Subject: Delta robots for our teaching labs

Hello,

We run the robotics laboratories of a technical university. Students learn kinematics and control on machines they can see into, and we need a three-axis delta robot with its own frame, ten a year. Machines run about four hours a day, indoors.

It must carry 1 kg and accelerate it at 1 g, so 20 N at the platform, anywhere in a space 350 mm across and 140 mm high. That space starts at our conveyor's belt, 160 mm above the bench. The conveyor is 600 mm long and 300 mm wide and is lifted in from the front, so no upright may stand there. We want the tip back at a taught point within 1 mm.

Each robot stands under an interlocked clear hood, 1,100 mm wide, 1,200 mm deep and 1,050 mm high inside, cables included. Two people lift it in, so 50 kg at most.

Our controllers stay. They supply 24 V DC, 240 W continuous. Each axis has one lead with a 12-pole GX20 plug, carrying two-wire motor current (8 A for 2 s, then 3.3 A) and 5 V RS-422 lines for A, B and index. Our tools have a 12 mm spigot and three M4 screws on a 30 mm circle. Please include a pointer that gives way by at least 10 mm.

Students will send wrong commands at full speed. That should break nothing, whichever axes run away. Our technician must be able to exchange one drive with hand tools, without realigning the other two.

We aim at €4,000 each for parts and shop time, without the controller. The maker is a jobbing shop that turns, mills, prints, routes, folds sheet, and saws and welds. It has suppliers for castings, mouldings, springs, circuit boards, coatings and standard drive parts.

Regards,
Head of laboratories

## Design

**What the working space asks of the linkage**

I put the shoulders 757 mm above the bench and the pointer's tip 150 mm under the platform's shafts. The space then lies 307 to 447 mm below the shoulders. With shoulders on a 150 mm radius and platform shafts on 50 mm, the worst horizontal distance from shoulder to platform shaft is 175 + 100 = 275 mm.

Arms of 200 mm and rods of 400 mm cover it with the arms between 23° above and 79° below level. The rods swing sideways by asin(175/400) = 26°.

| Choice | Option | At the brief's limits | Result |
|---|---|---|---|
| Links | 150 + 300 mm | with the far arm plumb, the space's floor is at most 270 mm down; at its top, 130 mm down, the near arm and its rods would have to fold flat on each other | loses |
| | 250 + 500 mm | the elbow's lever grows by a quarter, and the peak torque has only 3% to spare | loses |
| | 200 + 400 mm | fits | chosen |
| Rod joints | standard rod ends | tilt about 15°; 26° needed | loses |
| | sprung ball sockets | come apart when knocked and drop the tool | loses |
| | pinned universal joints | ±45° | chosen |
| Gearing | one 5:1 stage | 8 A × 0.06 N m/A × 5 = 2.4 N m before losses; holding 1 kg takes about 3 N m | loses |
| | strain-wave gear | less play, too dear for the price aim | loses |
| | two-stage planetary, 25:1 | 9.6 N m peak | chosen |
| Frame | four corner posts | two stand in front of the conveyor | loses |
| | two rear posts alone | 281 N/mm under 26 kg: sways at 17 Hz | loses |
| | two rear posts and two struts | front open | chosen |

**A frame with no front posts**

The frame is 890 mm square, of 50 × 50 × 1.5 mm steel tube. The struts lean 34° and meet the top 172 mm behind the front. They hold up the front of the top, which would otherwise nod on the two posts, and they share its sway with the posts. Sideways they don't brace it, so that sway must still be worked out.

Width follows from the right elbow. With its pins it sweeps to (350 + 23) × cos 30° + 54 × sin 30° = 350 mm from the robot's axis. The strut's inner face is at 374 mm.

Three 76 × 35 mm carriers form a pinwheel inside the top square, each ending on the next. Welding will pull them, so two steel sleeves are welded into each carrier, and all six seats and spigots are milled afterwards in one set-up. A bracket fits its two spigots, 32 mm apart, with 0.04 mm of play, so it always hangs within 0.04/32 = 0.07° of square.

**Torque and bearings at the shoulder**

All three axes are alike:

- Rated: 0.19 N m × 25 × 80% = 3.8 N m. Holding 1 kg takes an estimated 3.0 N m.
- Peak: 8 A × 0.06 N m/A × 25 × 80% = 9.6 N m. Acceleration at 1 g takes an estimated 9.3 N m at the worst place.
- Speed: 3,000 rpm / 25 = 720°/s.
- Gearhead: 25 N m, and 50 N m in an emergency stop.

The rods pull up to 39° off square to the arm, so the peak puts up to 9.6/(0.2 × cos 39°) = 62 N on the elbow, 84.5 mm from the gearhead's front bearing. Its two bearings are only 7 mm apart and would see over 800 N. A 6804 bearing in the bracket carries the shaft's adapter instead, at 62 × 84.5/29.5 = 178 N, or about 300 N where the rods also pull sideways on the arm.

The arm is 19 mm thick with an 18 mm deep shank, fluted above and below. At the flutes' inner end the peak bends it to about 14 MPa. A 0.92 kg steel counterweight, centred 90 mm from the pivot, gives back up to 0.8 N m of the holding torque.

**Surviving a wrong command**

A vane on the gearhead's shaft swings between two polyurethane buffers inside the bracket, at 30° above and 90° below level. The circle divides into 120° of travel, 80° of vane and 2 × 55° of buffer, which leaves 50° of solid bracket behind the buffers. The buffers fill only part of their room, so they can bulge. One axis at full speed should stop in about 17°, an estimate to be tested.

**Twelve pinned joints with little play**

Each elbow and each platform lug holds two F698 flanged bearings, an inner spacer and an 8 mm shaft. The outer spacers screw out of the joint blocks against the bearings, so length scatter disappears there. Each rod eye runs on a bronze bush, between its flange and a bronze thrust nut that is set by feel and locked by a dome nut.

Hinges everywhere make the linkage overconstrained. Both blocks of a shaft are therefore tightened in one forked gauge, and the pin holes of all six rods are drilled in one jig.

**Pieces at ten robots a year**

The largest batch is 120 pieces, so nothing pays for a mould or a casting pattern. Shapes stay within bar, tube, plate and simple set-ups.

| Pieces | Material | Process |
|---|---|---|
| Rails, posts, struts, carriers | S235 tube | sawn, drilled, welded, powder coated; one carrier's point milled |
| End caps; socket shelf | DC01; S235 | laser cut; shelf folded |
| Foot bosses, crush sleeves | S235 | turned, welded; sleeves milled after welding |
| Brackets, arms, platform | 6061-T6 | milled; arms and platform painted |
| Stop vanes | 7075-T6 | milled, broached |
| Stop buffers | TPU, 95 Shore A | milled from plate |
| Motor rings, hub adapters, joint blocks, tool tube | 6061-T6 | turned, then milled; adapters broached |
| Inner spacers, rods | 6061-T6 | turned |
| Counterweight stems and collars, rod ends | 11SMnPb30 | turned; rod ends also milled |
| Cross shafts, outer spacers | stainless 303 | turned; shafts drilled and ground, spacers' flats milled |
| Pivot bushes, thrust nuts | phosphor bronze | turned |
| Stylus; its spring | acetal; stainless 304 | turned; coiled |
| Encoder boards | FR4 | etched, populated |

Motors, gearheads, bearings, feet, connectors and fasteners are bought.

**Feedback and cables**

A magnet on the motor's shaft and a sensor board sit inside the ring between motor and gearhead. They give 4,096 × 25 = 102,400 counts per arm turn, or 0.012 mm at the elbow. At start the arms rise slowly to the upper buffers and then find their indexes.

Each drive has one shielded 6 mm cable, clipped along the frame from a latching plug near the drive to a GX20 socket at the rear. No cable crosses a moving joint.

**Assembly and exchange**

The top is welded and its seats are milled. Then it is welded onto the base's posts and struts, and the frame is coated with the seats masked. Each drive is built on the bench, lifted onto its spigots and held by two M8 bolts from above. The front arm's two rods are hung first, the platform is brought to them, and the other four rods follow. The cables are clipped on last.

To exchange a drive, the technician takes off two rods, unplugs the drive and undoes the two bolts. Afterwards only that arm's index angle is measured again.

**Check against the brief**

- Working space: met. The arms need 23° up and 79° down, within 30° and 90°, and the rods swing 26° of their 45°.
- 1 kg at 1 g: to be tested. The estimated 9.3 N m leaves 3% under the peak. The clutches and the tool mount that wrong commands call for are likely to use that up, so the torque must be worked out again with them.
- Four hours a day: to be tested. Holding takes an estimated 3.0 of 3.8 N m. Motor heat over a working cycle, and wear of brushes and rod joints, belong in that test.
- Return within 1 mm: to be tested. The encoder may use 0.15 mm, which leaves (1 − 0.15)/200, or 0.24° at most, for gearhead play, and less where the linkage magnifies it. The gearhead's specification names no play yet and must limit it.
- Open front and conveyor: met for size, with 790 × 790 mm clear inside the base. With the drives off, though, the platform hangs in the conveyor's place, its tip 20 mm above the bench. A prop to hold it up isn't in the model yet.
- Hood: met, at about 955 × 1,010 × 941 mm with cables, inside 1,100 × 1,200 × 1,050 mm.
- 50 kg: met as drawn, at about 44 kg estimated, which leaves 6 kg for the parts still missing.
- Supply: met at continuous load. 3 × 3.3 A × 24 V, with 0.6 W for the encoders, is 238 W.
- Controller leads and tool face: fit not shown yet. Each GX20 socket has 12 poles, four for the motor and eight for the encoder, but I must ask the laboratory for its pole order. The platform has a 12 mm bore and three M4 threads on a 30 mm circle, but the bore is 2.5 mm deep, so I must also ask how long the spigots are.
- Pointer: met, with 12 mm of travel.
- Wrong commands: missed. The lower buffers let the tip down to 20 mm above the bench, so a wrong command can drive the tool into the belt. One axis stopping on its buffer is to be tested. Two or three axes together may load a gearhead to an estimated 62 N m, above its 50 N m, and bend a cross shaft. With all three arms up, a rod meets its bracket soon after the buffers begin to give, so the controller must go there only at 20°/s. Before release, each motor needs a slipping clutch to its gearhead, with the encoder on the gearhead's side so that a slip doesn't lose the arm's angle, and the tool needs a mount that folds aside under a push from below without dropping it; both cost money, and the clutch makes the drive longer. A way to spare the cross shafts, the rods and the belt, into which the bare platform would still reach at least 160 − (20 + 120) = 20 mm, must also be found by then, and all of it drawn and tested.
- Drive exchange: to be tested.
- €4,000: not costed; parts and shop time must be priced before release, missing parts included. Planetary gearheads, brushed motors, plain tube and tool-free processes serve it.

Some weak spots stay open. There are no brakes: with the motors shorted, the platform sinks at up to an estimated 450 mm/s with 1 kg, onto the belt. The counterweights pass about 5 mm under the carriers, so the interlocked hood is essential. Opening it cuts the power and starts that sinking, so before release I must settle with the laboratory a lock that keeps it shut, even without power, until the drives are off and the arms have sunk to rest. The rod joints have no seals and need grease. The model still has the encoders on the motors' shafts, and it lacks the clutches, the folding tool mount, the platform's prop, the hood's lock and a way to spare the cross shafts, the rods and the belt.

design.py (build123d, millimetres) builds the pieces and their assembly, and ends with product, the parts list, where each made piece names the folder of its shop programs. Its other words: bodies: what moves as one, the first standing still; joins: how the copies of a body hold; joints: a tree, each at 0 in the pose drawn; stops: copies that meet at the end of a range; loops: pins that close a linkage; couples: gears, screws, belts and cables; springs: their two ends; cables: drawn only; order: each copy with the way it comes from, and how far; show: about six seconds of the product at work; yearly: how many are made in a year; spec: the ratings, loads, sizes and flows of such a product; drives: what moves each axis; tools: tool points with their payload. Part 1 of 3:

FILE: design.py
"""Parallix LKF-2040: a three-axis delta robot in a cantilevered tube frame."""

import math

from build123d import *


# ---------------------------------------------------------------- linkage
BASE_R = 150  # shoulder circle
ARM = 200
ROD = 400
PLATFORM_R = 50
ROD_GAP = 100
CHAINS = (-90, 150, 30)  # the way each arm points: front, rear left, right
POSE = (24, -4, -458)  # platform centre from the middle of the shoulder circle
SHOULDER_RANGE = (-30, 90)  # degrees below level, from buffer to buffer; the controller stops just short of them
ELBOW_RANGE = (10, 165)  # between the arm's line and its rods
WRIST_RANGE = (70, 170)  # of the rods: 90 is plumb, more leans in toward the platform
SWING = 45  # of a rod on its pins, each way

# ---------------------------------------------------------------- fits
SLIP = 0.04  # off a turned spigot that is pushed home by hand
GROUND = 0.02  # off the shaft or pilot of a bought unit
RUN = 0.04  # off a journal that turns in its eye
PRESS = 0.02  # off the hole of a dowel or pinion
SEAT = 0.01  # off the seat of a bearing's outer ring
LEAD = 0.5  # lead-in chamfer
BREAK = 0.3  # edge break on small pieces
PITCH = {2.5: 0.45, 3: 0.5, 4: 0.7, 5: 0.8, 6: 1.0, 8: 1.25, 10: 1.5}
TAP_DRILL = {2.5: 2.05, 3: 2.5, 4: 3.3, 5: 4.2, 6: 5.0, 8: 6.8, 10: 8.5}
CLEAR = {3: 3.4, 4: 4.5, 6: 6.6, 8: 9}
CAP_HEAD = {4: (7, 4, 3), 6: (10, 6, 5)}  # diameter, height, key
SUNK_HEAD = 2.24  # ISO 10642 head, in thread diameters

# ---------------------------------------------------------------- frame
FRAME = 890
FRAME_X, FRAME_Y = -21, -16  # middle of the frame from the robot's axis
TUBE, TUBE_R = 50, 3
WALL = 1.5
POST = 800
FOOT_H = 26
STRUT_INSET = 172  # middle of the strut's top from the front, and of its foot from the rear
CARRIER_W, CARRIER_H = 76, 35
CARRIER_R = (BASE_R, BASE_R, BASE_R - 9)  # the right-hand carrier runs into the frame's corner
SHEET = 2  # end caps
VENT_D, VENT_AT = 4, 60  # lets the air out while a closed tube is welded
BOLT, BOLT_L, BOLT_GAP = 8, 60, 32  # bracket bolts
SLEEVE_D, SLEEVE_PROUD, SLEEVE_PLAY = 19, 0.5, 0.3
SEAT_PROUD, LOCATOR_D, LOCATOR_L = 1, 13, 4  # a sleeve's seat under the carrier, and its spigot in the bracket
FOOT_D, FOOT_PAD = 32, 13
FOOT_THREAD, FOOT_STUD = 10, 32
BOSS_D, BOSS_L, BOSS_RIM, BOSS_RIM_H, BOSS_PLAY = 14, 10, 32, 3, 0.5
LOCK_NUT_H = 5

BASE_TOP = FOOT_H + TUBE
TOP = BASE_TOP + POST + TUBE
INNER = FRAME - 2 * TUBE
MID = (FRAME - TUBE) / 2  # a rail's axis from the frame's middle
LEFT, RIGHT = FRAME_X - FRAME / 2, FRAME_X + FRAME / 2
FRONT, REAR = FRAME_Y - FRAME / 2, FRAME_Y + FRAME / 2
STRUT_RUN = FRAME - 2 * STRUT_INSET
STRUT_L = math.hypot(STRUT_RUN, POST)
STRUT_LEAN = math.degrees(math.atan2(STRUT_RUN, POST))
SIDE_RAIL_L = FRAME - 2 * SHEET

# ---------------------------------------------------------------- bracket
BRACKET_W, BRACKET_T = 76, 32
BRACKET_UP, BRACKET_DOWN = 133, 41  # from the shoulder's axis
BRACKET_GAP = 42  # from the bracket's face to the arm
TIE, TIE_L, TIE_CIRCLE = 4, 80, 53  # four long screws through bracket and gearhead
TIE_SINK_D, TIE_SINK = 8, 6
DOWEL, DOWEL_L, DOWEL_PROUD, DOWEL_CLOCK = 4, 12, 4, 45  # the pilot centres the gearhead, and one diamond pin between the long screws clocks it
DIAMOND_L, DIAMOND_LAND, DIAMOND_FLANK = 4.5, 1, 30  # the pin's head: its length, the width of its two lands, and the angle of its four flats
GAUGE_PIN, GAUGE_CIRCLE, GAUGE_DEEP = 4, 43, 6  # four holes in the face take the gauge that holds an arm level
SUPPORT_ID, SUPPORT_OD, SUPPORT_W, SUPPORT_SPLIT = 20, 32, 7, 23.8  # bearing 6804-2RS
SUPPORT_RELIEF_D, SUPPORT_RELIEF = 28, 2.5  # clears the bearing's seal and inner ring
BOLT_THREAD = 26
SHOULDER_Z = TOP - CARRIER_H - SEAT_PROUD - BRACKET_UP

# ---------------------------------------------------------------- shoulder stop: a vane on the gearhead's shaft swings between two buffers inside the bracket
KEY_AT = 45  # key and vane, from the arm's line
ROOM_D, ROOM_BORE, ROOM_DEEP, ROOM_CORNER = 45, 21, 23, 3.2  # from the bracket's back
VANE_D, VANE_HUB_D, VANE_T, VANE_ARC, VANE_ROOT, VANE_FLOAT = 44, 18, 19, 80, 3.2, 0.2
BUFFER_T, BUFFER_ARC, BUFFER_NOSE = 15, 55, 1.5  # polyurethane of 95 Shore A, glued by its back only; it fills two thirds of its room
BUFFER_AT = (SHOULDER_RANGE[0] + KEY_AT - VANE_ARC / 2, SHOULDER_RANGE[1] + KEY_AT + VANE_ARC / 2)  # the faces that the vane meets
LAND = (BUFFER_AT[1] + BUFFER_ARC, BUFFER_AT[0] - BUFFER_ARC + 360)  # the bracket's metal behind them

# ---------------------------------------------------------------- gearhead: 12-tooth suns, 18-tooth planets, 48-tooth ring
GEAR_D, GEAR_L = 60, 41
GROOVE_W, GROOVE_DEEP = 4, 0.7  # along the housing, over each long screw
GEAR_PILOT_D, GEAR_PILOT_L = 46, 2
GEAR_SHAFT_D, GEAR_SHAFT_L, GEAR_COLLAR_D, GEAR_COLLAR_Z = 12, 55, 15, 3
KEY, KEY_L, KEY_FROM, KEY_SUNK, KEYWAY = 4, 45, 4, 2.5, 1.8  # parallel key DIN 6885 A, tight in P9 keyways
KEY_TOP = GEAR_SHAFT_D / 2 - KEY_SUNK + KEY
GEAR_BEARING_OD, GEAR_BEARING_W, GEAR_FRONT = 24, 6, 11
MODULE, SUN, PLANET, RING = 0.9, 12, 18, 48
STAGE = 1 + RING / SUN
ORBIT = MODULE * (SUN + PLANET) / 2
PLANET_PIN, SPIDER_D, SPIDER_T, GEAR_PLAY, END_FLOAT = 6, 38, 4.5, 0.2, 0.1
PLANET_PIN_HEAD = (9, 1)  # diameter, height
PLANET_W = (10, 6)  # output stage, first stage
SPIDER_Z = (-GEAR_FRONT - 1, -GEAR_FRONT - 1 - SPIDER_T - PLANET_W[0] - 2 * GEAR_PLAY)  # front face of each planet carrier
GEAR_BACK = SPIDER_Z[1] - SPIDER_T - PLANET_W[1] - 2 * GEAR_PLAY

# ---------------------------------------------------------------- orange motor ring, with the encoder in it
RING_L = 16
RING_FLOOR, RING_ROOM, RING_SPIGOT_D, RING_SPIGOT_L = 5, 43, 46, 2
RING_CLOCK = (135, 315, 225)  # the way each drive's encoder socket faces
BOARD_D, BOARD_BORE, BOARD_T, BOARD_LIFT = 42, 16.5, 1.6, 4.5
TONGUE_W, TONGUE_END, TONGUE_ROOT, TONGUE_PLAY = 20, 31, 1, 0.3  # the board's tongue carries the socket out through a notch in the ring
BOARD_SCREW, BOARD_SCREW_L, BOARD_SCREW_R, BOARD_HOLE = 2.5, 10, 16.5, 2.7
MAGNET_D, MAGNET_T, SENSOR_R = 15, 4, 11  # the magnet lies flush with the step of the motor's shaft, the angle sensor beside it
HEADER_L, HEADER_W, HEADER_H = 4.05, 18.25, 4.25  # JST GH, twelve poles, side entry
GH_PLUG_L, GH_PLUG_W, GH_PLUG_H, GH_MATED, GH_FLOOR = 5.7, 16.25, 2.2, 7.15, 0.4  # its plug, and the depth of the mated pair
GH_LATCH_W, GH_LATCH_T, GH_CATCH, GH_PLAY = 5, 0.5, 0.4, 0.05
HEADER_MOUTH = GEAR_D / 2  # flush with the ring, so the plug and its latch stand outside
GH_NOSE = HEADER_L + GH_PLUG_L - GH_MATED
GH_LATCH_Z = GH_FLOOR + GH_PLUG_H + GH_CATCH  # the latch's underside
NOTCH_W = TONGUE_W + 2 * TONGUE_PLAY
BOARD_Z = RING_FLOOR + BOARD_LIFT  # its underside, and the notch's floor; the parts face the gearhead, and the board lifts off over the pinion

# ---------------------------------------------------------------- motor
MOTOR_D, MOTOR_L = 51, 114
MOTOR_WALL, MOTOR_END = 2, 7
MOTOR_LIP, MOTOR_NICK, MOTOR_NICK_AT = 2, 3, 12  # the end bell's rim behind the can, and the nick in it
MOTOR_PILOT_D, MOTOR_PILOT_L = 22, 2.5
MOTOR_SCREW, MOTOR_SCREW_L, MOTOR_CIRCLE = 3, 10, 32
MOTOR_SHAFT_D = 8
MOTOR_TIP_D, MOTOR_STEP, MOTOR_TIP = 6, 13.5, 25
MOTOR_BEARING_OD, MOTOR_BEARING_W = 16, 5
MOTOR_BOSS_D, MOTOR_BOSS_L = 24, 3
MOTOR_TIE_R, MOTOR_TIE_AT, MOTOR_TIE_D, MOTOR_TIE_HEAD = 20, 43, 3, 8
MOTOR_REAR_HOLES = ((18, 133, 3, 2), (18, 0, 2.5, 2), (16, 10, 1.5, 2), (14, 0, 2, 1), (14, 28, 2, 1))  # radius, angle, diameter, count
GROMMET_R, GROMMET_AT, GROMMET = 21, 72, (5, 11, 2)
ARMATURE_D, ARMATURE_L, ARMATURE_Z = 35, 58, -18
COMMUTATOR_D, COMMUTATOR_L, COMMUTATOR_Z = 15, 14, -89
BRUSH = (9, 5, 7)
SUPPRESSOR_R = 16  # a choke and a capacitor stand beside each brush, inside the end bell
CHOKE_D, CHOKE_L, CHOKE_AT = 6, 18, 125
CAPACITOR, CAPACITOR_AT = (2.5, 5, 6), 155
MOTOR_STUB = 2  # the shaft's rear end, proud of the boss
WIRE_D = 1.6

# ---------------------------------------------------------------- arm and hub adapter
ARM_T, HUB_D, ELBOW_D, SHANK = 19, 48, 35, 18
ARM_BLEND = 6.5
FLUTE_W, FLUTE_DEEP, FLUTE_R, FLUTE_FROM, FLUTE_TO = 12, 3, 2, 30, 177
HUB_SCREW, HUB_SCREW_L, HUB_CIRCLE, HUB_CLOCK = 4, 20, 38, 65
HUB_PILOT_D, HUB_PILOT_L = 22, 3
HUB_DOWEL, HUB_DOWEL_L, HUB_DOWEL_IN = 3, 8, 4.5
FLANGE_T, NECK_D = 8, 25
FLANGE_SINK_D, FLANGE_SINK = 7.5, 4.2
ADAPTER_BORE_L, ADAPTER_RELIEF_D, ABUTMENT_D = 34, 17, 23  # the broach runs out into the relief
KEY_SCREW, KEY_SCREW_L, KEY_SCREW_Z = 4, 5, (-28, -36)  # set screws on the key
ADAPTER_L = BRACKET_GAP + BRACKET_T - GEAR_COLLAR_Z - VANE_T - VANE_FLOAT

# ---------------------------------------------------------------- counterweight
WEIGHT_AT = 160  # from the arm's line: bent 20 degrees down
WEIGHT_SEAT, WEIGHT_END = 22.5, 128  # from the shoulder's axis
CONE_D, CONE_L = (16, 26), 29
STEM_D, COLLAR_D, COLLAR_L = 37, 51, 26
COLLAR_PLAY = 0.4  # room for the paint
GRUB, GRUB_L = 5, 6
STUD, STUD_L, RELIEF_D, RELIEF_L = 8, 13, 6.2, 2.5
LOCK, LOCK_L, LOCK_R = 3, 5, 17
STEM_L = WEIGHT_END - WEIGHT_SEAT

# ---------------------------------------------------------------- cross shafts, pins and rods
SHAFT_D, SHAFT_L = 8, 112
F698_OD, F698_W, F698_FLANGE_D, F698_FLANGE, F698_SPLIT = 19, 6, 22, 1.5, 11.5
SPACER_D, SPACER_COLLAR_D, SPACER_COLLAR_L = 10, 12.5, 3
# The outer spacers are screwed into the blocks. Turned out against the bearings with 0.4 N m, they clamp the stack between the two pin screws
# with 250 N; together they take up 0.5 of excess and 1 of lack, where the lengths scatter by +0.3 and -0.55.
JACK_PITCH, JACK_IN, JACK_L, JACK_TAP, JACK_AF = 0.5, 2.5, 4.5, 3.5, 11  # M10 x 0.5: screwed in, cut on the spacer, tapped in the block; the collar's flats
SPACER_BORE, SPACER_NIP = 8.1, 0.02  # nip: each inner spacer is faced that much under the gap measured between its own two bearings
SPACER_RIM_D, SPACER_BOSS_D, SPACER_BOSS_L = 18.5, 11, 1  # the rim centres the inner spacer in its bore until the shaft is in
BLOCK_D, BLOCK_L, BLOCK_AF = 19, 18, 13
BLOCK_BORE_L = 15.8
PIN, PIN_L, PIN_HOLE = 5, 25, 5.1  # length and hole
SHAFT_SINK_D = 6.8  # clears the screw's cone
BUSH_D, BUSH_FLANGE_D, BUSH_FLANGE, EYE_BREAK = 8, 11, 0.8, 0.2
# An eye runs between two bronze faces, which bear the moment of the rod's offset (0.4 N m at most): the bush's flange and a thrust nut.
# The nut is run down until the eye just swings freely, and locked by the dome nut; the bush ends short of it, so wear is taken up the same way.
THRUST_AF, THRUST_T, BUSH_SHORT, EYE_FLOAT = 10, 2, 0.4, 0.03
DOME_AF, DOME_HEX, DOME_H = 8, 3.5, 8.5
DOME_THREAD = 5.5
EYE_D, EYE_T, EYE_FLAT, EYE_L = 12, 5.5, 14, 20
ROD_D = 9.5
SPIGOT_D, SPIGOT_L = 6, 12
ROD_PIN, ROD_PIN_L, ROD_PIN_AT = 2, 10, 5  # coiled spring pin
BEARING_FACE = ARM_T / 2 + F698_FLANGE
INNER_SPACER_L = 2 * (BEARING_FACE - F698_W) - SPACER_NIP
OUTER_SPACER_L = (ROD_GAP - BLOCK_L) / 2 - BEARING_FACE + JACK_IN
JACK_DRILL, JACK_DRILL_L = SPACER_D - JACK_PITCH, JACK_TAP + 1.6 * JACK_PITCH
BUSH_L = BUSH_FLANGE + EYE_T - BUSH_SHORT
THRUST_Z = BLOCK_AF / 2 + BUSH_FLANGE + EYE_T + EYE_FLOAT
ROD_OFFSET = BLOCK_AF / 2 + BUSH_FLANGE + EYE_T / 2
ROD_BAR = ROD - 2 * EYE_L

# ---------------------------------------------------------------- platform and tool
LUG_D, LUG_BLEND, WEB_BLEND = 30, 5.5, 20
DECK, KEEL, HEEL = -8, -30, 47  # top and underside of the body, from the shafts, and its outer corner, from the tool's axis
LUG_TOUCH = math.degrees(math.atan2(KEEL, HEEL - PLATFORM_R) + math.acos(LUG_D / 2 / math.hypot(HEEL - PLATFORM_R, KEEL)))  # where the flank meets the lug
TOOL_SCREW, TOOL_SCREW_L, TOOL_SINK_D, TOOL_SINK = 6, 25, 11, 6.5
TOOL_PILOT_D, TOOL_PILOT_L = 12, 2
TOOL_TAP, TOOL_TAP_L, TOOL_CIRCLE = 4, 8, 30  # for other tools
TOOL_FLANGE_D, TOOL_FLANGE_L, TOOL_D = 30, 12, 25
TOOL_L, TOOL_BORE, TOOL_ROOF, SPRING_SEAT_D, SPRING_SEAT = 88, 19, 14, 9.5, 2
SLOT_W, SLOT_FROM, SLOT_TO = 5, 16, 66
STYLUS_TOP, STYLUS_TIP, STYLUS_TRAVEL, STYLUS_PLAY = 58, 120, 12, 0.2
STYLUS_COLLAR, STYLUS_NOSE_D, STYLUS_TIP_D, GUIDE_D, GUIDE_L = 4, 14, 3, 7, 20
STYLUS_PIN, STYLUS_PIN_L = 4, 24
SPRING_D, SPRING_WIRE, SPRING_COILS, SPRING_FREE = 9, 0.8, 20, 56
SPRING_L = STYLUS_TOP - TOOL_ROOF + SPRING_SEAT

# ---------------------------------------------------------------- wiring
CABLE_D, ENCODER_CABLE_D = 6, 3
SPLICE_D, SPLICE_L = 9, 40
INLINE_W, INLINE_H, INLINE_WALL, INLINE_PLAY = 19, 8, 1, 0.1  # Micro-Fit 3.0 wire-to-wire pair, twelve poles
PLUG_L, PLUG_NOSE, RECEPTACLE_L = 7, 7.5, 17
LATCH_W, LATCH_T, LATCH_AT, CATCH = 4, 1, 4, 0.8
SHELF_W, SHELF_L, SHELF_LEG, SHELF_T = 40, 114, 61, 3
SOCKET_D, SOCKET_PLAY, SOCKET_FIRST, SOCKET_PITCH = 20, 0.5, 26, 33  # GX20 circular sockets
CLIP_BASE, CLIP_T, CLIP_W, CLIP_LIFT = 16, 1.5, 5, 4.8
LEAD_CLIP, LEAD_CLIP_T, LEAD_CLIP_Z = 12, 0.6, -50  # holds the encoder's lead on the motor, so that nothing pulls on its plug
LEAD_CLIP_AT = (35, 35, -35)  # round the motor from each socket
HOOK_ROOM = (26, 26)  # holds the spare cable
COIL_X, COIL_Z, COIL = 410, 632, ((52, 62, 3), (40, 48, 2))  # spare cable behind the right post: half width, half height, turns

UP = (Align.CENTER, Align.CENTER, Align.MIN)
DOWN = (Align.CENTER, Align.CENTER, Align.MAX)


# ================================================================ helpers
def polar(radius, angle):
    return radius * math.cos(math.radians(angle)), radius * math.sin(math.radians(angle))


def circle_of(diameter, count, first=0):
    """Points evenly spaced on a pitch circle."""
    return [polar(diameter / 2, first + 360 * k / count) for k in range(count)]


def outline(profile):
    """The (radius, z) points of a closed turned profile; a corner is (diameter, z) or (diameter, z, chamfer)."""
    corners = [Vector(c[0] / 2, c[1]) for c in profile]
    points = []
    for k, corner in enumerate(corners):
        size = profile[k][2] if len(profile[k]) > 2 else 0
        neighbours = (corners[k - 1], corners[(k + 1) % len(corners)])
        points += [corner + (n - corner).normalized() * size for n in neighbours] if size else [corner]
    return [(p.X, p.Y) for p in points]


def turned(profile):
    """The half section of a turned piece, to revolve about Z."""
    with BuildSketch(Plane.XZ) as section:
        with BuildLine():
            Polyline(*outline(profile), close=True)
        make_face()
    return section.sketch


def sleeve(outside, bore, length, edge=BREAK):
    return [(outside, 0, edge), (outside, length, edge), (bore, length, edge), (bore, 0, edge)]


def sector(bore, outside, start, end):
    """Part of a ring, between two angles."""
    with BuildSketch() as part:
        with BuildLine():
            inner, outer = (CenterArc((0, 0), diameter / 2, start, end - start) for diameter in (bore, outside))
            Line(inner @ 0, outer @ 0)
            Line(inner @ 1, outer @ 1)
        make_face()
    return part.sketch


def corners_at(sketch, diameter, angles):
    return [sketch.vertices().sort_by_distance((*polar(diameter / 2, angle), 0))[0] for angle in angles]


def keyed_bore():
    """The gearhead's shaft and its keyway, which lies along X."""
    with BuildSketch() as bore:
        Circle(GEAR_SHAFT_D / 2)
        Rectangle(GEAR_SHAFT_D / 2 + KEYWAY, KEY, align=(Align.MIN, Align.CENTER))
    return bore.sketch


def tube_section(width, height):
    with BuildSketch(Plane.YZ) as section:
        RectangleRounded(width, height, TUBE_R)
        RectangleRounded(width - 2 * WALL, height - 2 * WALL, TUBE_R - WALL, mode=Mode.SUBTRACT)
    return section.sketch


def sawn_tube(width, height, start, end, mitres=(0, 0)):
    """Tube along X, sawn through its axis at start and end; a mitre moves the cut by tan(mitre) * y."""
    with BuildPart() as tube:
        extrude(tube_section(width, height), amount=max(abs(start), abs(end)) + 2 * width, both=True)
        for at, mitre, keep in zip((start, end), mitres, (Keep.TOP, Keep.BOTTOM)):
            split(bisect_by=Plane((at, 0, 0), z_dir=(*polar(1, -mitre), 0)), keep=keep)
    return tube.part


def drill(diameter, depth):
    """A hole down from each current location."""
    Cylinder(diameter / 2, depth, align=DOWN, mode=Mode.SUBTRACT)


def countersink(diameter):
    """A 90 degree cone down from each current location."""
    Cone(0, diameter / 2, diameter / 2, align=DOWN, mode=Mode.SUBTRACT)


def tap_drill_depth(thread, depth):
    return depth + 3 * PITCH[thread]


def point_of(diameter, angle=140):
    """How far a drill's tip runs ahead of its full diameter."""
    return diameter / 2 / math.tan(math.radians(angle / 2))


def tap(thread, depth, angle=118):
    """A blind tapped hole down from each current location; angle: of the drill's point."""
    core, deep = TAP_DRILL[thread], tap_drill_depth(thread, depth)
    drill(thread, depth)
    drill(core, deep)
    with Locations((0, 0, -deep)):
        Cone(0, core / 2, point_of(core, angle), align=DOWN, mode=Mode.SUBTRACT)


def radial(radius, angle, z):
    """A place on a cylinder about Z, facing outward."""
    return Rot(0, 0, angle) * Pos(radius, 0, z) * Rot(0, 90, 0)


def rims(part, diameter):
    return part.edges().filter_by(GeomType.CIRCLE).filter_by(lambda e: abs(2 * e.radius - diameter) < 1e-4)


def along_carrier(chain, normal, distance):
    """Where a carrier's axis meets the line at that distance along a normal: the place along the carrier, and the mitre."""
    slant = math.radians(normal - CHAINS[chain])
    place = (distance - CARRIER_R[chain] * math.cos(slant)) / math.sin(slant)
    return place, round(math.degrees(math.atan(math.cos(slant) / math.sin(slant))), 6)


def carrier_ends(chain):
    """The carriers form a pinwheel: each runs from a rail of the frame to the flank of the next carrier."""
    rail = ((180, -LEFT - TUBE), (90, REAR - TUBE), (0, RIGHT - TUBE))[chain]
    following = (chain - 1) % 3
    return along_carrier(chain, *rail), along_carrier(chain, CHAINS[following], CARRIER_R[following] - CARRIER_W / 2)


def carrier_bolts(chain):
    return [(-ARM_T / 2 - BRACKET_GAP - BRACKET_T / 2, CARRIER_R[chain] - BASE_R + side * BOLT_GAP / 2) for side in (-1, 1)]


# ================================================================ frame
def make_top_rail():
    with BuildPart() as rail:
        add(sawn_tube(TUBE, TUBE, -MID, MID, (45, -45)))
        with Locations((0, 0, TUBE / 2)):
            drill(VENT_D, WALL)
    return rail.part


def make_side_rail():
    with BuildPart() as rail:
        add(sawn_tube(TUBE, TUBE, -SIDE_RAIL_L / 2, SIDE_RAIL_L / 2))
        with Locations([Pos(side * MID, 0, -TUBE / 2) * Rot(180, 0, 0) for side in (-1, 1)]):
            drill(BOSS_D + BOSS_PLAY, WALL)  # for the foot bosses
    return rail.part


def make_cross_rail():
    with BuildPart() as rail:
        add(sawn_tube(TUBE, TUBE, -INNER / 2, INNER / 2))
        with Locations(Pos(0, 0, -TUBE / 2) * Rot(180, 0, 0)):
            drill(VENT_D, WALL)
    return rail.part


def make_post():
    with BuildPart() as post:
        add(sawn_tube(TUBE, TUBE, 0, POST))
        with Locations((VENT_AT, 0, TUBE / 2)):
            drill(VENT_D, WALL)
    return post.part


def make_strut():
    with BuildPart() as strut:
        add(sawn_tube(TUBE, TUBE, 0, STRUT_L, (-STRUT_LEAN, -STRUT_LEAN)))
        with Locations((VENT_AT, 0, TUBE / 2)):
            drill(VENT_D, WALL)
    return strut.part


def carrier(chain):
    (start, start_mitre), (end, end_mitre) = carrier_ends(chain)
    with BuildPart() as tube:
        add(sawn_tube(CARRIER_W, CARRIER_H, start, end, (start_mitre, end_mitre)))
        with Locations([(x, y, CARRIER_H / 2) for x, y in carrier_bolts(chain)]):
            drill(SLEEVE_D + SLEEVE_PLAY, CARRIER_H)
    return tube.part


def make_front_carrier():
    return carrier(0)


def make_rear_carrier():
    return carrier(1)


CARRIER_NOSE = along_carrier(2, -90, -FRONT - TUBE)


def make_right_carrier():
    place, mitre = CARRIER_NOSE
    with BuildPart() as tube:
        add(carrier(2))
        split(bisect_by=Plane((place, 0, 0), z_dir=(*polar(1, -mitre), 0)), keep=Keep.TOP)  # the point is cut back to the front rail
    return tube.part


def make_end_cap():
    with BuildPart() as cap:
        with BuildSketch():
            RectangleRounded(TUBE, TUBE, TUBE_R)
        extrude(amount=SHEET)
    return cap.part


FOOT_BOSS = [(BOSS_RIM, -BOSS_RIM_H, LEAD), (BOSS_RIM, 0), (BOSS_D, 0), (BOSS_D, BOSS_L, LEAD), (FOOT_THREAD, BOSS_L), (FOOT_THREAD, -BOSS_RIM_H)]


def make_foot_boss():
    with BuildPart() as boss:
        revolve(turned(FOOT_BOSS), Axis.Z)
    return boss.part


# The sleeves are welded into both walls of the carriers. Their six seats, spigots and bores are then milled in one set-up,
# so that the brackets hang in one plane and 120 degrees apart however the frame has pulled. The seat is z = 0.
CRUSH_SLEEVE_L = SEAT_PROUD + CARRIER_H + SLEEVE_PROUD
CRUSH_SLEEVE = [
    (SLEEVE_D, 0), (SLEEVE_D, CRUSH_SLEEVE_L, BREAK), (CLEAR[BOLT], CRUSH_SLEEVE_L),
    (CLEAR[BOLT], -LOCATOR_L), (LOCATOR_D - SLIP, -LOCATOR_L, LEAD), (LOCATOR_D - SLIP, 0),
]


def make_crush_sleeve():
    with BuildPart() as crush:
        revolve(turned(CRUSH_SLEEVE), Axis.Z)
    return crush.part


SOCKET_AT = [SOCKET_FIRST + k * SOCKET_PITCH for k in range(3)]


def make_socket_shelf():
    """The shelf's top is z = 0; its leg stands on the rear rail at x = 0, and its far end meets the post."""
    with BuildPart() as shelf:
        with BuildSketch(Plane.XZ) as side:
            Polygon((0, 0), (0, -SHELF_LEG), (SHELF_T, -SHELF_LEG), (SHELF_T, -SHELF_T), (SHELF_L, -SHELF_T), (SHELF_L, 0), align=None)
            fillet(side.vertices().sort_by_distance((SHELF_T, -SHELF_T, 0))[0], SHELF_T)
            fillet(side.vertices().sort_by_distance((0, 0, 0))[0], 2 * SHELF_T)
        extrude(amount=SHELF_W / 2, both=True)
        with Locations([(x, 0, 0) for x in SOCKET_AT]):
            drill(SOCKET_D + SOCKET_PLAY, SHELF_T)  # panel hole of a GX20 socket
    return shelf.part


# ================================================================ shoulder: X points outward, Y down, Z from the motor to the arm
DOWEL_AT = polar(TIE_CIRCLE / 2, DOWEL_CLOCK)


def stop_room():
    with BuildSketch() as room:
        Circle(ROOM_D / 2)
        add(sector(ROOM_BORE, GEAR_PILOT_D, *LAND), mode=Mode.SUBTRACT)
        fillet(corners_at(room, ROOM_D, LAND), ROOM_CORNER)
    return room.sketch


def make_bracket():
    with BuildPart() as bracket:
        with BuildSketch():
            with Locations((0, (BRACKET_DOWN - BRACKET_UP) / 2)):
                Rectangle(BRACKET_W, BRACKET_UP + BRACKET_DOWN)
        extrude(amount=-BRACKET_T)
        drill(ROOM_BORE, BRACKET_T)
        drill(SUPPORT_RELIEF_D, SUPPORT_W + SUPPORT_RELIEF)
        drill(SUPPORT_OD - SEAT, SUPPORT_W)  # seat of bearing 6804
        with Locations(Pos(0, 0, -BRACKET_T) * Rot(180, 0, 0)):
            drill(GEAR_PILOT_D, GEAR_PILOT_L + 0.5)  # takes the gearhead's pilot
        extrude(Pos(0, 0, -BRACKET_T) * stop_room(), amount=ROOM_DEEP, dir=(0, 0, 1), mode=Mode.SUBTRACT)
        chamfer([rims(bracket, SUPPORT_OD - SEAT).sort_by(Axis.Z)[-1], rims(bracket, GEAR_PILOT_D).sort_by(Axis.Z)[0]], LEAD)
        with PolarLocations(TIE_CIRCLE / 2, 4):
            drill(CLEAR[TIE], BRACKET_T)
            drill(TIE_SINK_D, TIE_SINK)
        with PolarLocations(GAUGE_CIRCLE / 2, 4, 45):
            drill(GAUGE_PIN, GAUGE_DEEP)
        with Locations(Pos(*DOWEL_AT, -BRACKET_T) * Rot(180, 0, 0)):
            drill(DOWEL - PRESS, DOWEL_L - DOWEL_PROUD + 1)
        with Locations([Pos(side * BOLT_GAP / 2, -BRACKET_UP, -BRACKET_T / 2) * Rot(90, 0, 0) for side in (-1, 1)]):
            tap(BOLT, BOLT_THREAD, 140)
            drill(LOCATOR_D, LOCATOR_L + 0.5)  # takes a sleeve's spigot
            countersink(LOCATOR_D + 2 * LEAD)
    return bracket.part


def vane_outline():
    with BuildSketch() as side:
        Circle(VANE_HUB_D / 2)
        add(sector(GEAR_SHAFT_D, VANE_D, -VANE_ARC / 2, VANE_ARC / 2))
        fillet(corners_at(side, VANE_HUB_D, (-VANE_ARC / 2, VANE_ARC / 2)), VANE_ROOT)
    return side.sketch


def make_stop_vane():
    with BuildPart() as vane:
        extrude(vane_outline(), amount=VANE_T, dir=(0, 0, 1))
        Hole(GEAR_SHAFT_D / 2)
        chamfer(rims(vane, GEAR_SHAFT_D), LEAD)
        extrude(keyed_bore(), amount=VANE_T, mode=Mode.SUBTRACT)
    return vane.part


def buffer_outline():
    """The face that the vane meets lies along X."""
    with BuildSketch() as side:
        add(sector(ROOM_BORE, ROOM_D, 0, BUFFER_ARC))
        fillet(corners_at(side, ROOM_D, [BUFFER_ARC]), ROOM_CORNER)
        fillet(corners_at(side, ROOM_BORE, [0]), BUFFER_NOSE)
    return side.sketch


def make_stop_buffer():
    with BuildPart() as buffer:
        extrude(buffer_outline(), amount=BUFFER_T / 2, both=True)
    return buffer.part


MOTOR_RING = [
    (GEAR_D, 0, LEAD), (GEAR_D, RING_L, BREAK), (RING_SPIGOT_D - SLIP, RING_L), (RING_SPIGOT_D - SLIP, RING_L + RING_SPIGOT_L, LEAD),
    (RING_ROOM, RING_L + RING_SPIGOT_L, BREAK), (RING_ROOM, RING_FLOOR), (MOTOR_PILOT_D, RING_FLOOR), (MOTOR_PILOT_D, 0, LEAD),
]


def make_motor_ring():
    with BuildPart() as ring:
        revolve(turned(MOTOR_RING), Axis.Z)
        with Locations([(x, y, RING_L) for x, y in circle_of(TIE_CIRCLE, 4, 45)]):
            drill(TIE, RING_L)
        with Locations([(x, y, RING_FLOOR) for x, y in circle_of(MOTOR_CIRCLE, 4, 45)]):
            drill(CLEAR[MOTOR_SCREW], RING_FLOOR)
            countersink(SUNK_HEAD * MOTOR_SCREW)
        with Locations([(x, y, RING_FLOOR) for x, y in circle_of(2 * BOARD_SCREW_R, 2, 90)]):
            drill(BOARD_SCREW, RING_FLOOR)
        with Locations((0, 0, BOARD_Z)):  # the notch for the encoder's socket; the gearhead's face closes it
            Box(GEAR_D, NOTCH_W, RING_L, align=(Align.MIN, Align.CENTER, Align.MIN), mode=Mode.SUBTRACT)
    return ring.part


def board_outline():
    with BuildSketch() as side:
        Circle(BOARD_D / 2)
        Rectangle(TONGUE_END, TONGUE_W, align=(Align.MIN, Align.CENTER))
        fillet(side.vertices().filter_by(lambda v: abs(abs(v.Y) - TONGUE_W / 2) < 1e-4), TONGUE_ROOT)
    return side.sketch


def make_encoder_board():
    with BuildPart() as board:
        with BuildSketch():
            add(board_outline())
            Circle(BOARD_BORE / 2, mode=Mode.SUBTRACT)
            with PolarLocations(BOARD_SCREW_R, 2, 90):
                Circle(BOARD_HOLE / 2, mode=Mode.SUBTRACT)
        extrude(amount=BOARD_T)
    return board.part


HUB_ADAPTER = [
    (SUPPORT_ID, -ADAPTER_L, 1), (SUPPORT_ID, -BRACKET_GAP), (ABUTMENT_D, -BRACKET_GAP), (NECK_D, -BRACKET_GAP + 1), (NECK_D, -FLANGE_T),
    (HUB_D, -FLANGE_T, LEAD), (HUB_D, 0, BREAK), (HUB_PILOT_D - SLIP, 0), (HUB_PILOT_D - SLIP, HUB_PILOT_L, LEAD), (ADAPTER_RELIEF_D, HUB_PILOT_L),
    (ADAPTER_RELIEF_D, ADAPTER_BORE_L - ADAPTER_L), (GEAR_SHAFT_D, ADAPTER_BORE_L - ADAPTER_L), (GEAR_SHAFT_D, -ADAPTER_L, LEAD),
]
HUB_SCREWS = circle_of(HUB_CIRCLE, 3, HUB_CLOCK)
HUB_DOWEL_AT = polar(HUB_CIRCLE / 2, HUB_CLOCK - 60)


def make_hub_adapter():
    with BuildPart() as adapter:
        revolve(turned(HUB_ADAPTER), Axis.Z)
        with Locations([Pos(x, y, -FLANGE_T) * Rot(180, 0, 0) for x, y in HUB_SCREWS]):
            drill(CLEAR[HUB_SCREW], FLANGE_T)
            drill(FLANGE_SINK_D, FLANGE_SINK)
        with Locations(HUB_DOWEL_AT):
            drill(HUB_DOWEL + SLIP, FLANGE_T)
        extrude(Rot(0, 0, KEY_AT) * keyed_bore(), amount=-ADAPTER_L, mode=Mode.SUBTRACT)
        with Locations([radial(NECK_D / 2, KEY_AT, z) for z in KEY_SCREW_Z]):
            drill(KEY_SCREW, NECK_D / 2)
    return adapter.part


def arm_outline():
    with BuildSketch() as side:
        Circle(HUB_D / 2)
        with Locations((ARM, 0)):
            Circle(ELBOW_D / 2)
        Rectangle(ARM, SHANK, align=(Align.MIN, Align.CENTER))
        fillet(side.vertices().filter_by(lambda v: abs(abs(v.Y) - SHANK / 2) < 1e-4), ARM_BLEND)
        with PolarLocations(WEIGHT_SEAT, 1, WEIGHT_AT):  # flat for the counterweight's shoulder
            Rectangle(HUB_D, HUB_D, align=(Align.MIN, Align.CENTER), mode=Mode.SUBTRACT)
    return side.sketch


def make_arm():
    with BuildPart() as arm:
        extrude(arm_outline(), amount=ARM_T / 2, both=True)
        with BuildSketch(Plane.XZ.offset(SHANK / 2), Plane.XZ.offset(FLUTE_DEEP - SHANK / 2)):
            with Locations(((FLUTE_FROM + FLUTE_TO) / 2, 0)):
                SlotOverall(FLUTE_TO - FLUTE_FROM, FLUTE_W)
        extrude(amount=-FLUTE_DEEP, mode=Mode.SUBTRACT)
        fillet(arm.edges().filter_by(lambda e: all(abs(abs(v.Y) - SHANK / 2 + FLUTE_DEEP) < 1e-4 for v in e.vertices())), FLUTE_R)
        with Locations((ARM, 0, ARM_T / 2)):
            drill(F698_OD - SEAT, ARM_T)  # seat of two bearings F698
        with Locations(Pos(0, 0, -ARM_T / 2) * Rot(180, 0, 0)):
            drill(HUB_PILOT_D, HUB_PILOT_L + 0.5)
        chamfer(rims(arm, F698_OD - SEAT) + rims(arm, HUB_PILOT_D).sort_by(Axis.Z)[:1], BREAK)
        with Locations([(x, y, ARM_T / 2) for x, y in HUB_SCREWS]):
            drill(HUB_SCREW, ARM_T)
        with Locations(Pos(*HUB_DOWEL_AT, -ARM_T / 2) * Rot(180, 0, 0)):
            drill(HUB_DOWEL - PRESS, HUB_DOWEL_IN + 1)
        with Locations(radial(WEIGHT_SEAT, WEIGHT_AT, 0)):
            tap(STUD, STUD_L + 2)
        with Locations((*polar(LOCK_R, WEIGHT_AT), ARM_T / 2)):
            drill(LOCK, ARM_T / 2)
    return arm.part


WEIGHT_STEM = [
    (0, -STUD_L), (STUD, -STUD_L, 0.8), (STUD, -RELIEF_L), (RELIEF_D, -RELIEF_L), (RELIEF_D, 0), (CONE_D[0], 0),
    (CONE_D[1], CONE_L), (STEM_D, CONE_L, LEAD), (STEM_D, STEM_L, 1), (0, STEM_L),
]


def make_weight_stem():
    with BuildPart() as stem:
        revolve(turned(WEIGHT_STEM), Axis.Z)
    return stem.part


WEIGHT_COLLAR = [(COLLAR_D, 0, 1), (COLLAR_D, COLLAR_L, 1.5), (STEM_D + COLLAR_PLAY, COLLAR_L, LEAD), (STEM_D + COLLAR_PLAY, 0, LEAD)]


def make_weight_collar():
    with BuildPart() as collar:
        revolve(turned(WEIGHT_COLLAR), Axis.Z)
        with Locations(radial(COLLAR_D / 2, 0, COLLAR_L / 2)):
            drill(GRUB, COLLAR_D / 4)
    return collar.part


# ================================================================ cross shafts and rods: the pins point along -Y
CROSS_SHAFT = [(0, -SHAFT_L / 2), (SHAFT_D - SEAT, -SHAFT_L / 2, LEAD), (SHAFT_D - SEAT, SHAFT_L / 2, LEAD), (0, SHAFT_L / 2)]


def make_cross_shaft():
    with BuildPart() as shaft:
        revolve(turned(CROSS_SHAFT), Axis.Z)
        with Locations([radial(SHAFT_D / 2, 90, side * ROD_GAP / 2) for side in (-1, 1)]):
            drill(PIN_HOLE, SHAFT_D)
            countersink(SHAFT_SINK_D)
    return shaft.part


INNER_SPACER = [
    (SPACER_BOSS_D, 0), (SPACER_BOSS_D, SPACER_BOSS_L), (SPACER_RIM_D, SPACER_BOSS_L, LEAD), (SPACER_RIM_D, INNER_SPACER_L - SPACER_BOSS_L, LEAD),
    (SPACER_BOSS_D, INNER_SPACER_L - SPACER_BOSS_L), (SPACER_BOSS_D, INNER_SPACER_L), (SPACER_BORE, INNER_SPACER_L, LEAD), (SPACER_BORE, 0, LEAD),
]
OUTER_SPACER = [
    (SPACER_COLLAR_D, 0, LEAD), (SPACER_COLLAR_D, SPACER_COLLAR_L, BREAK), (SPACER_D, SPACER_COLLAR_L),
    (SPACER_D, OUTER_SPACER_L, BREAK), (SPACER_BORE, OUTER_SPACER_L, 0.2), (SPACER_BORE, 0, 0.2),
]


def make_inner_spacer():
    with BuildPart() as spacer:
        revolve(turned(INNER_SPACER), Axis.Z)
    return spacer.part


def make_outer_spacer():
    with BuildPart() as spacer:
        revolve(turned(OUTER_SPACER), Axis.Z)
        Box(JACK_AF, SPACER_COLLAR_D + 1, OUTER_SPACER_L, align=UP, mode=Mode.INTERSECT)
    return spacer.part


JOINT_BLOCK = [
    (BLOCK_D, -BLOCK_L / 2, BREAK), (BLOCK_D, BLOCK_L / 2, BREAK), (0, BLOCK_L / 2),
    (0, BLOCK_BORE_L - BLOCK_L / 2), (SHAFT_D + SEAT, BLOCK_BORE_L - BLOCK_L / 2),
    (SHAFT_D + SEAT, JACK_DRILL_L + point_of(JACK_DRILL - SHAFT_D - SEAT, 118) - BLOCK_L / 2), (JACK_DRILL, JACK_DRILL_L - BLOCK_L / 2),
    (JACK_DRILL, JACK_TAP - BLOCK_L / 2), (SPACER_D, JACK_TAP - BLOCK_L / 2), (SPACER_D, -BLOCK_L / 2, BREAK),
]


def make_joint_block():
    with BuildPart() as block:
        revolve(turned(JOINT_BLOCK), Axis.Z)
        Box(BLOCK_D + 1, BLOCK_AF, BLOCK_L + 1, mode=Mode.INTERSECT)
        with Locations(radial(BLOCK_AF / 2, 90, 0)):
            drill(PIN_HOLE, BLOCK_AF)
            countersink(SUNK_HEAD * PIN)
    return block.part


# The bush is tapped: it is the nut of the pin screw, which draws its flange tight on the block
PIVOT_BUSH = [(BUSH_FLANGE_D, 0), (BUSH_FLANGE_D, BUSH_FLANGE), (BUSH_D - RUN, BUSH_FLANGE), (BUSH_D - RUN, BUSH_L, BREAK), (PIN, BUSH_L), (PIN, 0)]


def make_pivot_bush():
    with BuildPart() as bush:
        revolve(turned(PIVOT_BUSH), Axis.Z)
    return bush.part


THRUST_CORNERS = THRUST_AF / math.cos(math.radians(30))
THRUST_NUT = [(THRUST_CORNERS + 0.1, 0, LEAD), (THRUST_CORNERS + 0.1, THRUST_T), (PIN, THRUST_T), (PIN, 0)]


def make_thrust_nut():
    """The face that bears on the eye is z = 0."""
    with BuildPart() as nut:
        extrude(hex_socket(THRUST_AF, 0, 0), amount=THRUST_T)
        revolve(turned(THRUST_NUT), Axis.Z, mode=Mode.INTERSECT)
    return nut.part


ROD_END_SHANK = [(0, 0), (ROD_D, 0), (ROD_D, EYE_L), (SPIGOT_D - SLIP, EYE_L), (SPIGOT_D - SLIP, EYE_L + SPIGOT_L, LEAD), (0, EYE_L + SPIGOT_L)]


def make_rod_end():
    with BuildPart() as end:
        revolve(turned(ROD_END_SHANK), Axis.Z)
        Sphere(EYE_D / 2)
        with Locations([(side * (EYE_T + EYE_D) / 2, 0, EYE_FLAT) for side in (-1, 1)]):
            Box(EYE_D, 2 * EYE_D, EYE_FLAT + EYE_D, align=DOWN, mode=Mode.SUBTRACT)
        with Locations(radial(EYE_T / 2, 0, 0)):
            drill(BUSH_D, EYE_T)
        chamfer(rims(end, BUSH_D), EYE_BREAK)
        with Locations(radial(SPIGOT_D / 2, 90, EYE_L + ROD_PIN_AT)):
            drill(ROD_PIN, SPIGOT_D)
    return end.part


ROD_BORE_L = SPIGOT_L + 2
ROD_BODY = [
    (ROD_D, 0), (ROD_D, ROD_BAR), (SPIGOT_D, ROD_BAR, BREAK), (SPIGOT_D, ROD_BAR - ROD_BORE_L),
    (0, ROD_BAR - ROD_BORE_L), (0, ROD_BORE_L), (SPIGOT_D, ROD_BORE_L), (SPIGOT_D, 0, BREAK),
]


def make_rod():
    with BuildPart() as rod:
        revolve(turned(ROD_BODY), Axis.Z)
        with Locations([radial(ROD_D / 2, 90, z) for z in (ROD_PIN_AT, ROD_BAR - ROD_PIN_AT)]):
            drill(ROD_PIN, ROD_D)
    return rod.part

# ================================================================ platform and tool
def lug_outline():
    """One of the platform's three arms, seen along its shaft."""
    neck = PLATFORM_R - LUG_D / 2
    x, y = polar(LUG_D / 2, LUG_TOUCH)
    with BuildSketch() as side:
        with BuildLine():
            Polyline((neck, 0), (neck, DECK), (0, DECK), (0, KEEL), (HEEL, KEEL), (PLATFORM_R + x, y))
            ThreePointArc((PLATFORM_R + x, y), (PLATFORM_R, LUG_D / 2), (neck, 0))
        make_face()
        fillet(side.vertices().sort_by_distance((neck, DECK, 0))[0], LUG_BLEND)
    return side.sketch


def make_platform():
    with BuildPart() as platform:
        for angle in (0, 120, 240):
            extrude(Plane.XZ.rotated((0, 0, angle)) * lug_outline(), amount=ARM_T / 2, both=True)
        fillet(platform.edges().filter_by(Axis.Z).filter_by(lambda e: math.hypot(e.center().X, e.center().Y) < ARM_T), WEB_BLEND)
        with Locations([Rot(0, 0, angle) * Pos(PLATFORM_R, -ARM_T / 2, 0) * Rot(90, 0, 0) for angle in (0, 120, 240)]):
            drill(F698_OD - SEAT, ARM_T)  # seats of two bearings F698 each
        with Locations((0, 0, DECK)):
            drill(CLEAR[TOOL_SCREW], DECK - KEEL)
            drill(TOOL_SINK_D, TOOL_SINK)
        with Locations(Pos(0, 0, KEEL) * Rot(180, 0, 0)):
            drill(TOOL_PILOT_D, TOOL_PILOT_L + 0.5)
            with PolarLocations(TOOL_CIRCLE / 2, 3):
                tap(TOOL_TAP, TOOL_TAP_L, 140)
        chamfer(rims(platform, F698_OD - SEAT) + rims(platform, TOOL_PILOT_D).sort_by(Axis.Z)[:1], BREAK)
    return platform.part


TOOL_TUBE = [
    (TOOL_D, -TOOL_L, LEAD), (TOOL_D, -TOOL_FLANGE_L), (TOOL_FLANGE_D, -TOOL_FLANGE_L, LEAD), (TOOL_FLANGE_D, 0, BREAK),
    (TOOL_PILOT_D - SLIP, 0), (TOOL_PILOT_D - SLIP, TOOL_PILOT_L, LEAD), (TOOL_SCREW, TOOL_PILOT_L), (TOOL_SCREW, SPRING_SEAT - TOOL_ROOF),
    (SPRING_SEAT_D, SPRING_SEAT - TOOL_ROOF), (SPRING_SEAT_D, -TOOL_ROOF), (TOOL_BORE, -TOOL_ROOF), (TOOL_BORE, -TOOL_L, LEAD),
]


def make_tool_tube():
    with BuildPart() as tube:
        revolve(turned(TOOL_TUBE), Axis.Z)
        with BuildSketch(Plane.XZ, Plane.YZ):
            with Locations((0, -(SLOT_FROM + SLOT_TO) / 2)):
                SlotOverall(SLOT_TO - SLOT_FROM, SLOT_W, rotation=90)
        extrude(amount=TOOL_D, both=True, mode=Mode.SUBTRACT)
    return tube.part


STYLUS_STOP = TOOL_L + STYLUS_TRAVEL
STYLUS_PIN_Z = STYLUS_PIN / 2 - SLOT_TO
STYLUS = [
    (0, -STYLUS_TIP), (STYLUS_TIP_D, -STYLUS_TIP), (STYLUS_NOSE_D, -STYLUS_STOP - STYLUS_COLLAR), (TOOL_D, -STYLUS_STOP - STYLUS_COLLAR, LEAD),
    (TOOL_D, -STYLUS_STOP, LEAD), (TOOL_BORE - STYLUS_PLAY, -STYLUS_STOP), (TOOL_BORE - STYLUS_PLAY, -STYLUS_TOP, LEAD),
    (GUIDE_D, -STYLUS_TOP), (GUIDE_D, GUIDE_L - STYLUS_TOP, BREAK), (0, GUIDE_L - STYLUS_TOP),
]


def make_stylus():
    with BuildPart() as stylus:
        revolve(turned(STYLUS), Axis.Z)
        with Locations(radial(TOOL_BORE / 2, 0, STYLUS_PIN_Z)):
            drill(STYLUS_PIN - 2 * PRESS, TOOL_BORE)
    return stylus.part


def make_stylus_spring():
    with BuildPart() as spring:
        Cylinder(SPRING_D / 2, SPRING_L, align=UP)
        Hole(SPRING_D / 2 - SPRING_WIRE)
    return spring.part


# ================================================================ bought: planetary gearhead, its mounting face at z = 0
# Its wheels are drawn at their pitch circles, and its ball bearings and the motor's as single rings
def make_gear_housing():
    with BuildPart() as housing:
        Cylinder(GEAR_D / 2, GEAR_L, align=DOWN)
        Cylinder((GEAR_PILOT_D - GROUND) / 2, GEAR_PILOT_L, align=UP)
        chamfer(rims(housing, GEAR_D) + rims(housing, GEAR_PILOT_D - GROUND).sort_by(Axis.Z)[-1:], LEAD)
        with Locations((0, 0, GEAR_PILOT_L)):
            drill(GEAR_BEARING_OD, GEAR_PILOT_L + GEAR_FRONT)
        with Locations((0, 0, -GEAR_FRONT)):
            drill(MODULE * RING + GEAR_PLAY, GEAR_L)  # ring gear, at its pitch circle
        with Locations((0, 0, GEAR_BACK)):
            drill(RING_SPIGOT_D, GEAR_L)
        chamfer(rims(housing, RING_SPIGOT_D).sort_by(Axis.Z)[0], LEAD)
        with PolarLocations(TIE_CIRCLE / 2, 4):
            drill(TIE + 0.3, GEAR_L)
        with PolarLocations(GEAR_D / 2, 4):
            Box(2 * GROOVE_DEEP, GROOVE_W, GEAR_L, align=DOWN, mode=Mode.SUBTRACT)
        with PolarLocations(TIE_CIRCLE / 2, 2, DOWEL_CLOCK):  # either hole takes the diamond pin
            drill(DOWEL + SLIP, DOWEL_PROUD + 1)
    return housing.part


def make_gear_washer():
    return ring_part(RING_SPIGOT_D, MODULE * SUN + 3, 1)


def make_gear_bearing():
    return ring_part(GEAR_BEARING_OD, GEAR_SHAFT_D + RUN, GEAR_BEARING_W)


def spider(stage):
    """A planet carrier: a disc with three headed pins behind it."""
    length = SPIDER_T + PLANET_W[stage] + GEAR_PLAY
    with BuildPart() as disc:
        with Locations((0, 0, SPIDER_Z[stage])):
            Cylinder(SPIDER_D / 2, SPIDER_T, align=DOWN)
            with PolarLocations(ORBIT, 3):
                Cylinder((PLANET_PIN - RUN) / 2, length, align=DOWN)
                with Locations((0, 0, -length)):
                    Cylinder(PLANET_PIN_HEAD[0] / 2, PLANET_PIN_HEAD[1], align=UP)
    return disc.part


def make_gear_key():
    """It lies where it sits in the output shaft."""
    with BuildPart() as key:
        with BuildSketch(Plane.YZ.offset(KEY_TOP)):
            with Locations((0, KEY_FROM + KEY_L / 2)):
                SlotOverall(KEY_L, KEY, rotation=90)
        extrude(amount=-KEY)
    return key.part


def make_gear_output():
    with BuildPart() as output:
        add(spider(0))
        with Locations((0, 0, SPIDER_Z[0])):
            Cylinder(GEAR_COLLAR_D / 2, -GEAR_FRONT - END_FLOAT - SPIDER_Z[0], align=UP)  # bears on the inner bearing
        with Locations((0, 0, GEAR_COLLAR_Z)):
            Cylinder(GEAR_COLLAR_D / 2, GEAR_COLLAR_Z - GEAR_PILOT_L - END_FLOAT, align=DOWN)  # retaining collar on the outer one
        with Locations((0, 0, GEAR_SHAFT_L)):
            Cylinder((GEAR_SHAFT_D - GROUND) / 2, GEAR_SHAFT_L - SPIDER_Z[0], align=DOWN)
        chamfer(output.edges().sort_by(Axis.Z)[-1], LEAD)
        add(make_gear_key(), mode=Mode.SUBTRACT)
    return output.part


def make_gear_carrier():
    with BuildPart() as first:
        add(spider(1))
        with Locations((0, 0, SPIDER_Z[1])):
            Cylinder((MODULE * SUN - GEAR_PLAY) / 2, PLANET_W[0] + GEAR_PLAY, align=UP)  # sun of the output stage
    return first.part


def make_planet(stage):
    with BuildPart() as planet:
        add(ring_part(MODULE * PLANET, PLANET_PIN, PLANET_W[stage]))
        Cylinder(PLANET_PIN_HEAD[0] / 2 + GEAR_PLAY, PLANET_PIN_HEAD[1] + GEAR_PLAY, align=UP, mode=Mode.SUBTRACT)
    return planet.part


def make_gear_pinion():
    return ring_part(MODULE * SUN - GEAR_PLAY, MOTOR_TIP_D - PRESS, PLANET_W[1] + 4)


# ================================================================ bought: DC motor, its front face at z = 0
def make_motor_can():
    with BuildPart() as can:
        Cylinder(MOTOR_D / 2, MOTOR_L - MOTOR_LIP, align=DOWN)
        Cylinder((MOTOR_PILOT_D - GROUND) / 2, MOTOR_PILOT_L, align=UP)
        chamfer(can.edges().sort_by(Axis.Z)[-1], LEAD)
        with Locations((0, 0, -MOTOR_END)):
            drill(MOTOR_D - 2 * MOTOR_WALL, MOTOR_L)
        drill(MOTOR_BEARING_OD, MOTOR_END)
        Hole(MOTOR_SHAFT_D / 2 + 1)
        with PolarLocations(MOTOR_CIRCLE / 2, 4):
            drill(MOTOR_SCREW, MOTOR_END)
    return can.part


def make_motor_end_bell():
    """Its rear face is z = 0."""
    with BuildPart() as bell:
        Cylinder(MOTOR_D / 2, MOTOR_LIP, align=UP)
        Cylinder(MOTOR_D / 2 - MOTOR_WALL, MOTOR_END, align=UP)
        Cylinder(MOTOR_BOSS_D / 2, MOTOR_BOSS_L, align=DOWN)
        fillet([rims(bell, MOTOR_D).sort_by(Axis.Z)[0], rims(bell, MOTOR_BOSS_D).sort_by(Axis.Z)[0]], 1)
        with PolarLocations(MOTOR_D / 2, 1, MOTOR_NICK_AT):
            Box(MOTOR_WALL, MOTOR_NICK, MOTOR_LIP, align=UP, mode=Mode.SUBTRACT)
        with Locations((0, 0, MOTOR_END)):
            drill(MOTOR_BEARING_OD, MOTOR_END)
            with PolarLocations(COMMUTATOR_D / 2 + BRUSH[0], 2, 90):  # brush holders
                Box(4, BRUSH[1] + 3, MOTOR_L - MOTOR_END + COMMUTATOR_Z - 2, align=(Align.MIN, Align.CENTER, Align.MIN))
        Hole(MOTOR_SHAFT_D / 2 + 1)
        with Locations(Rot(180, 0, 0)):
            with PolarLocations(MOTOR_TIE_R, 2, -MOTOR_TIE_AT):
                drill(MOTOR_TIE_D, MOTOR_END)
                drill(MOTOR_TIE_HEAD + 1, 1.5)
            for radius, angle, diameter, count in MOTOR_REAR_HOLES:
                with PolarLocations(radius, count, -angle):
                    drill(diameter, MOTOR_END - 2)
    return bell.part


def make_motor_tie_bolt():
    with BuildPart() as bolt:
        Cylinder(MOTOR_TIE_D / 2, MOTOR_L - MOTOR_END - 1.5, align=UP)
        Cylinder(MOTOR_TIE_HEAD / 2, 2.5, align=DOWN)
        fillet(bolt.edges().sort_by(Axis.Z)[0], 1)
        with Locations((0, 0, -2.5)):
            Box(4, 0.8, 2, mode=Mode.SUBTRACT)
            Box(0.8, 4, 2, mode=Mode.SUBTRACT)
    return bolt.part


def make_motor_grommet():
    with BuildPart() as grommet:
        Box(*GROMMET, align=DOWN)
        fillet(grommet.edges().filter_by(Axis.Z), 1)
    return grommet.part


def make_motor_magnet():
    with BuildPart() as magnet:
        with BuildSketch(Plane.XZ):
            with Locations((ARMATURE_D / 2 + 0.5, ARMATURE_Z)):
                Rectangle((MOTOR_D - ARMATURE_D) / 2 - MOTOR_WALL - 0.5, ARMATURE_L, align=(Align.MIN, Align.MAX))
        revolve(axis=Axis.Z, revolution_arc=140)
    return magnet.part


def make_motor_brush():
    with BuildPart() as brush:
        Box(BRUSH[0] - 0.05, BRUSH[1], BRUSH[2], align=(Align.MAX, Align.CENTER, Align.CENTER))
    return brush.part


def make_motor_choke():
    with BuildPart() as choke:
        Cylinder(CHOKE_D / 2, CHOKE_L, align=UP)
    return choke.part


def make_motor_capacitor():
    with BuildPart() as capacitor:
        Box(*CAPACITOR, align=UP)
    return capacitor.part


def make_motor_bearing():
    return ring_part(MOTOR_BEARING_OD, MOTOR_SHAFT_D + RUN, MOTOR_BEARING_W)


def make_motor_rotor():
    with BuildPart() as rotor:
        with Locations((0, 0, MOTOR_STEP)):
            Cylinder(MOTOR_SHAFT_D / 2, MOTOR_STEP + MOTOR_L + MOTOR_BOSS_L + MOTOR_STUB, align=DOWN)
            Cylinder(MOTOR_TIP_D / 2, MOTOR_TIP - MOTOR_STEP, align=UP)
        chamfer([rotor.edges().sort_by(Axis.Z)[0], rotor.edges().sort_by(Axis.Z)[-1]], LEAD)
        with Locations((0, 0, ARMATURE_Z - ARMATURE_L / 2)):
            Cylinder(ARMATURE_D / 2 - 3, ARMATURE_L + 16)  # winding and its heads
            Cylinder(ARMATURE_D / 2, ARMATURE_L)  # laminations
            with PolarLocations(ARMATURE_D / 2, 11):
                Box(4, 2, ARMATURE_L, mode=Mode.SUBTRACT)
        with Locations((0, 0, COMMUTATOR_Z)):
            Cylinder(COMMUTATOR_D / 2, COMMUTATOR_L, align=DOWN)
    return rotor.part


# ================================================================ bought: standard parts
def ring_part(outside, bore, length):
    with BuildPart() as ring:
        Cylinder(outside / 2, length, align=UP)
        Hole(bore / 2)
    return ring.part


def make_inner_ring(outside, bore, width):
    with BuildPart() as ring:
        add(ring_part(outside, bore, width))
        chamfer(rims(ring, bore), BREAK)
    return ring.part
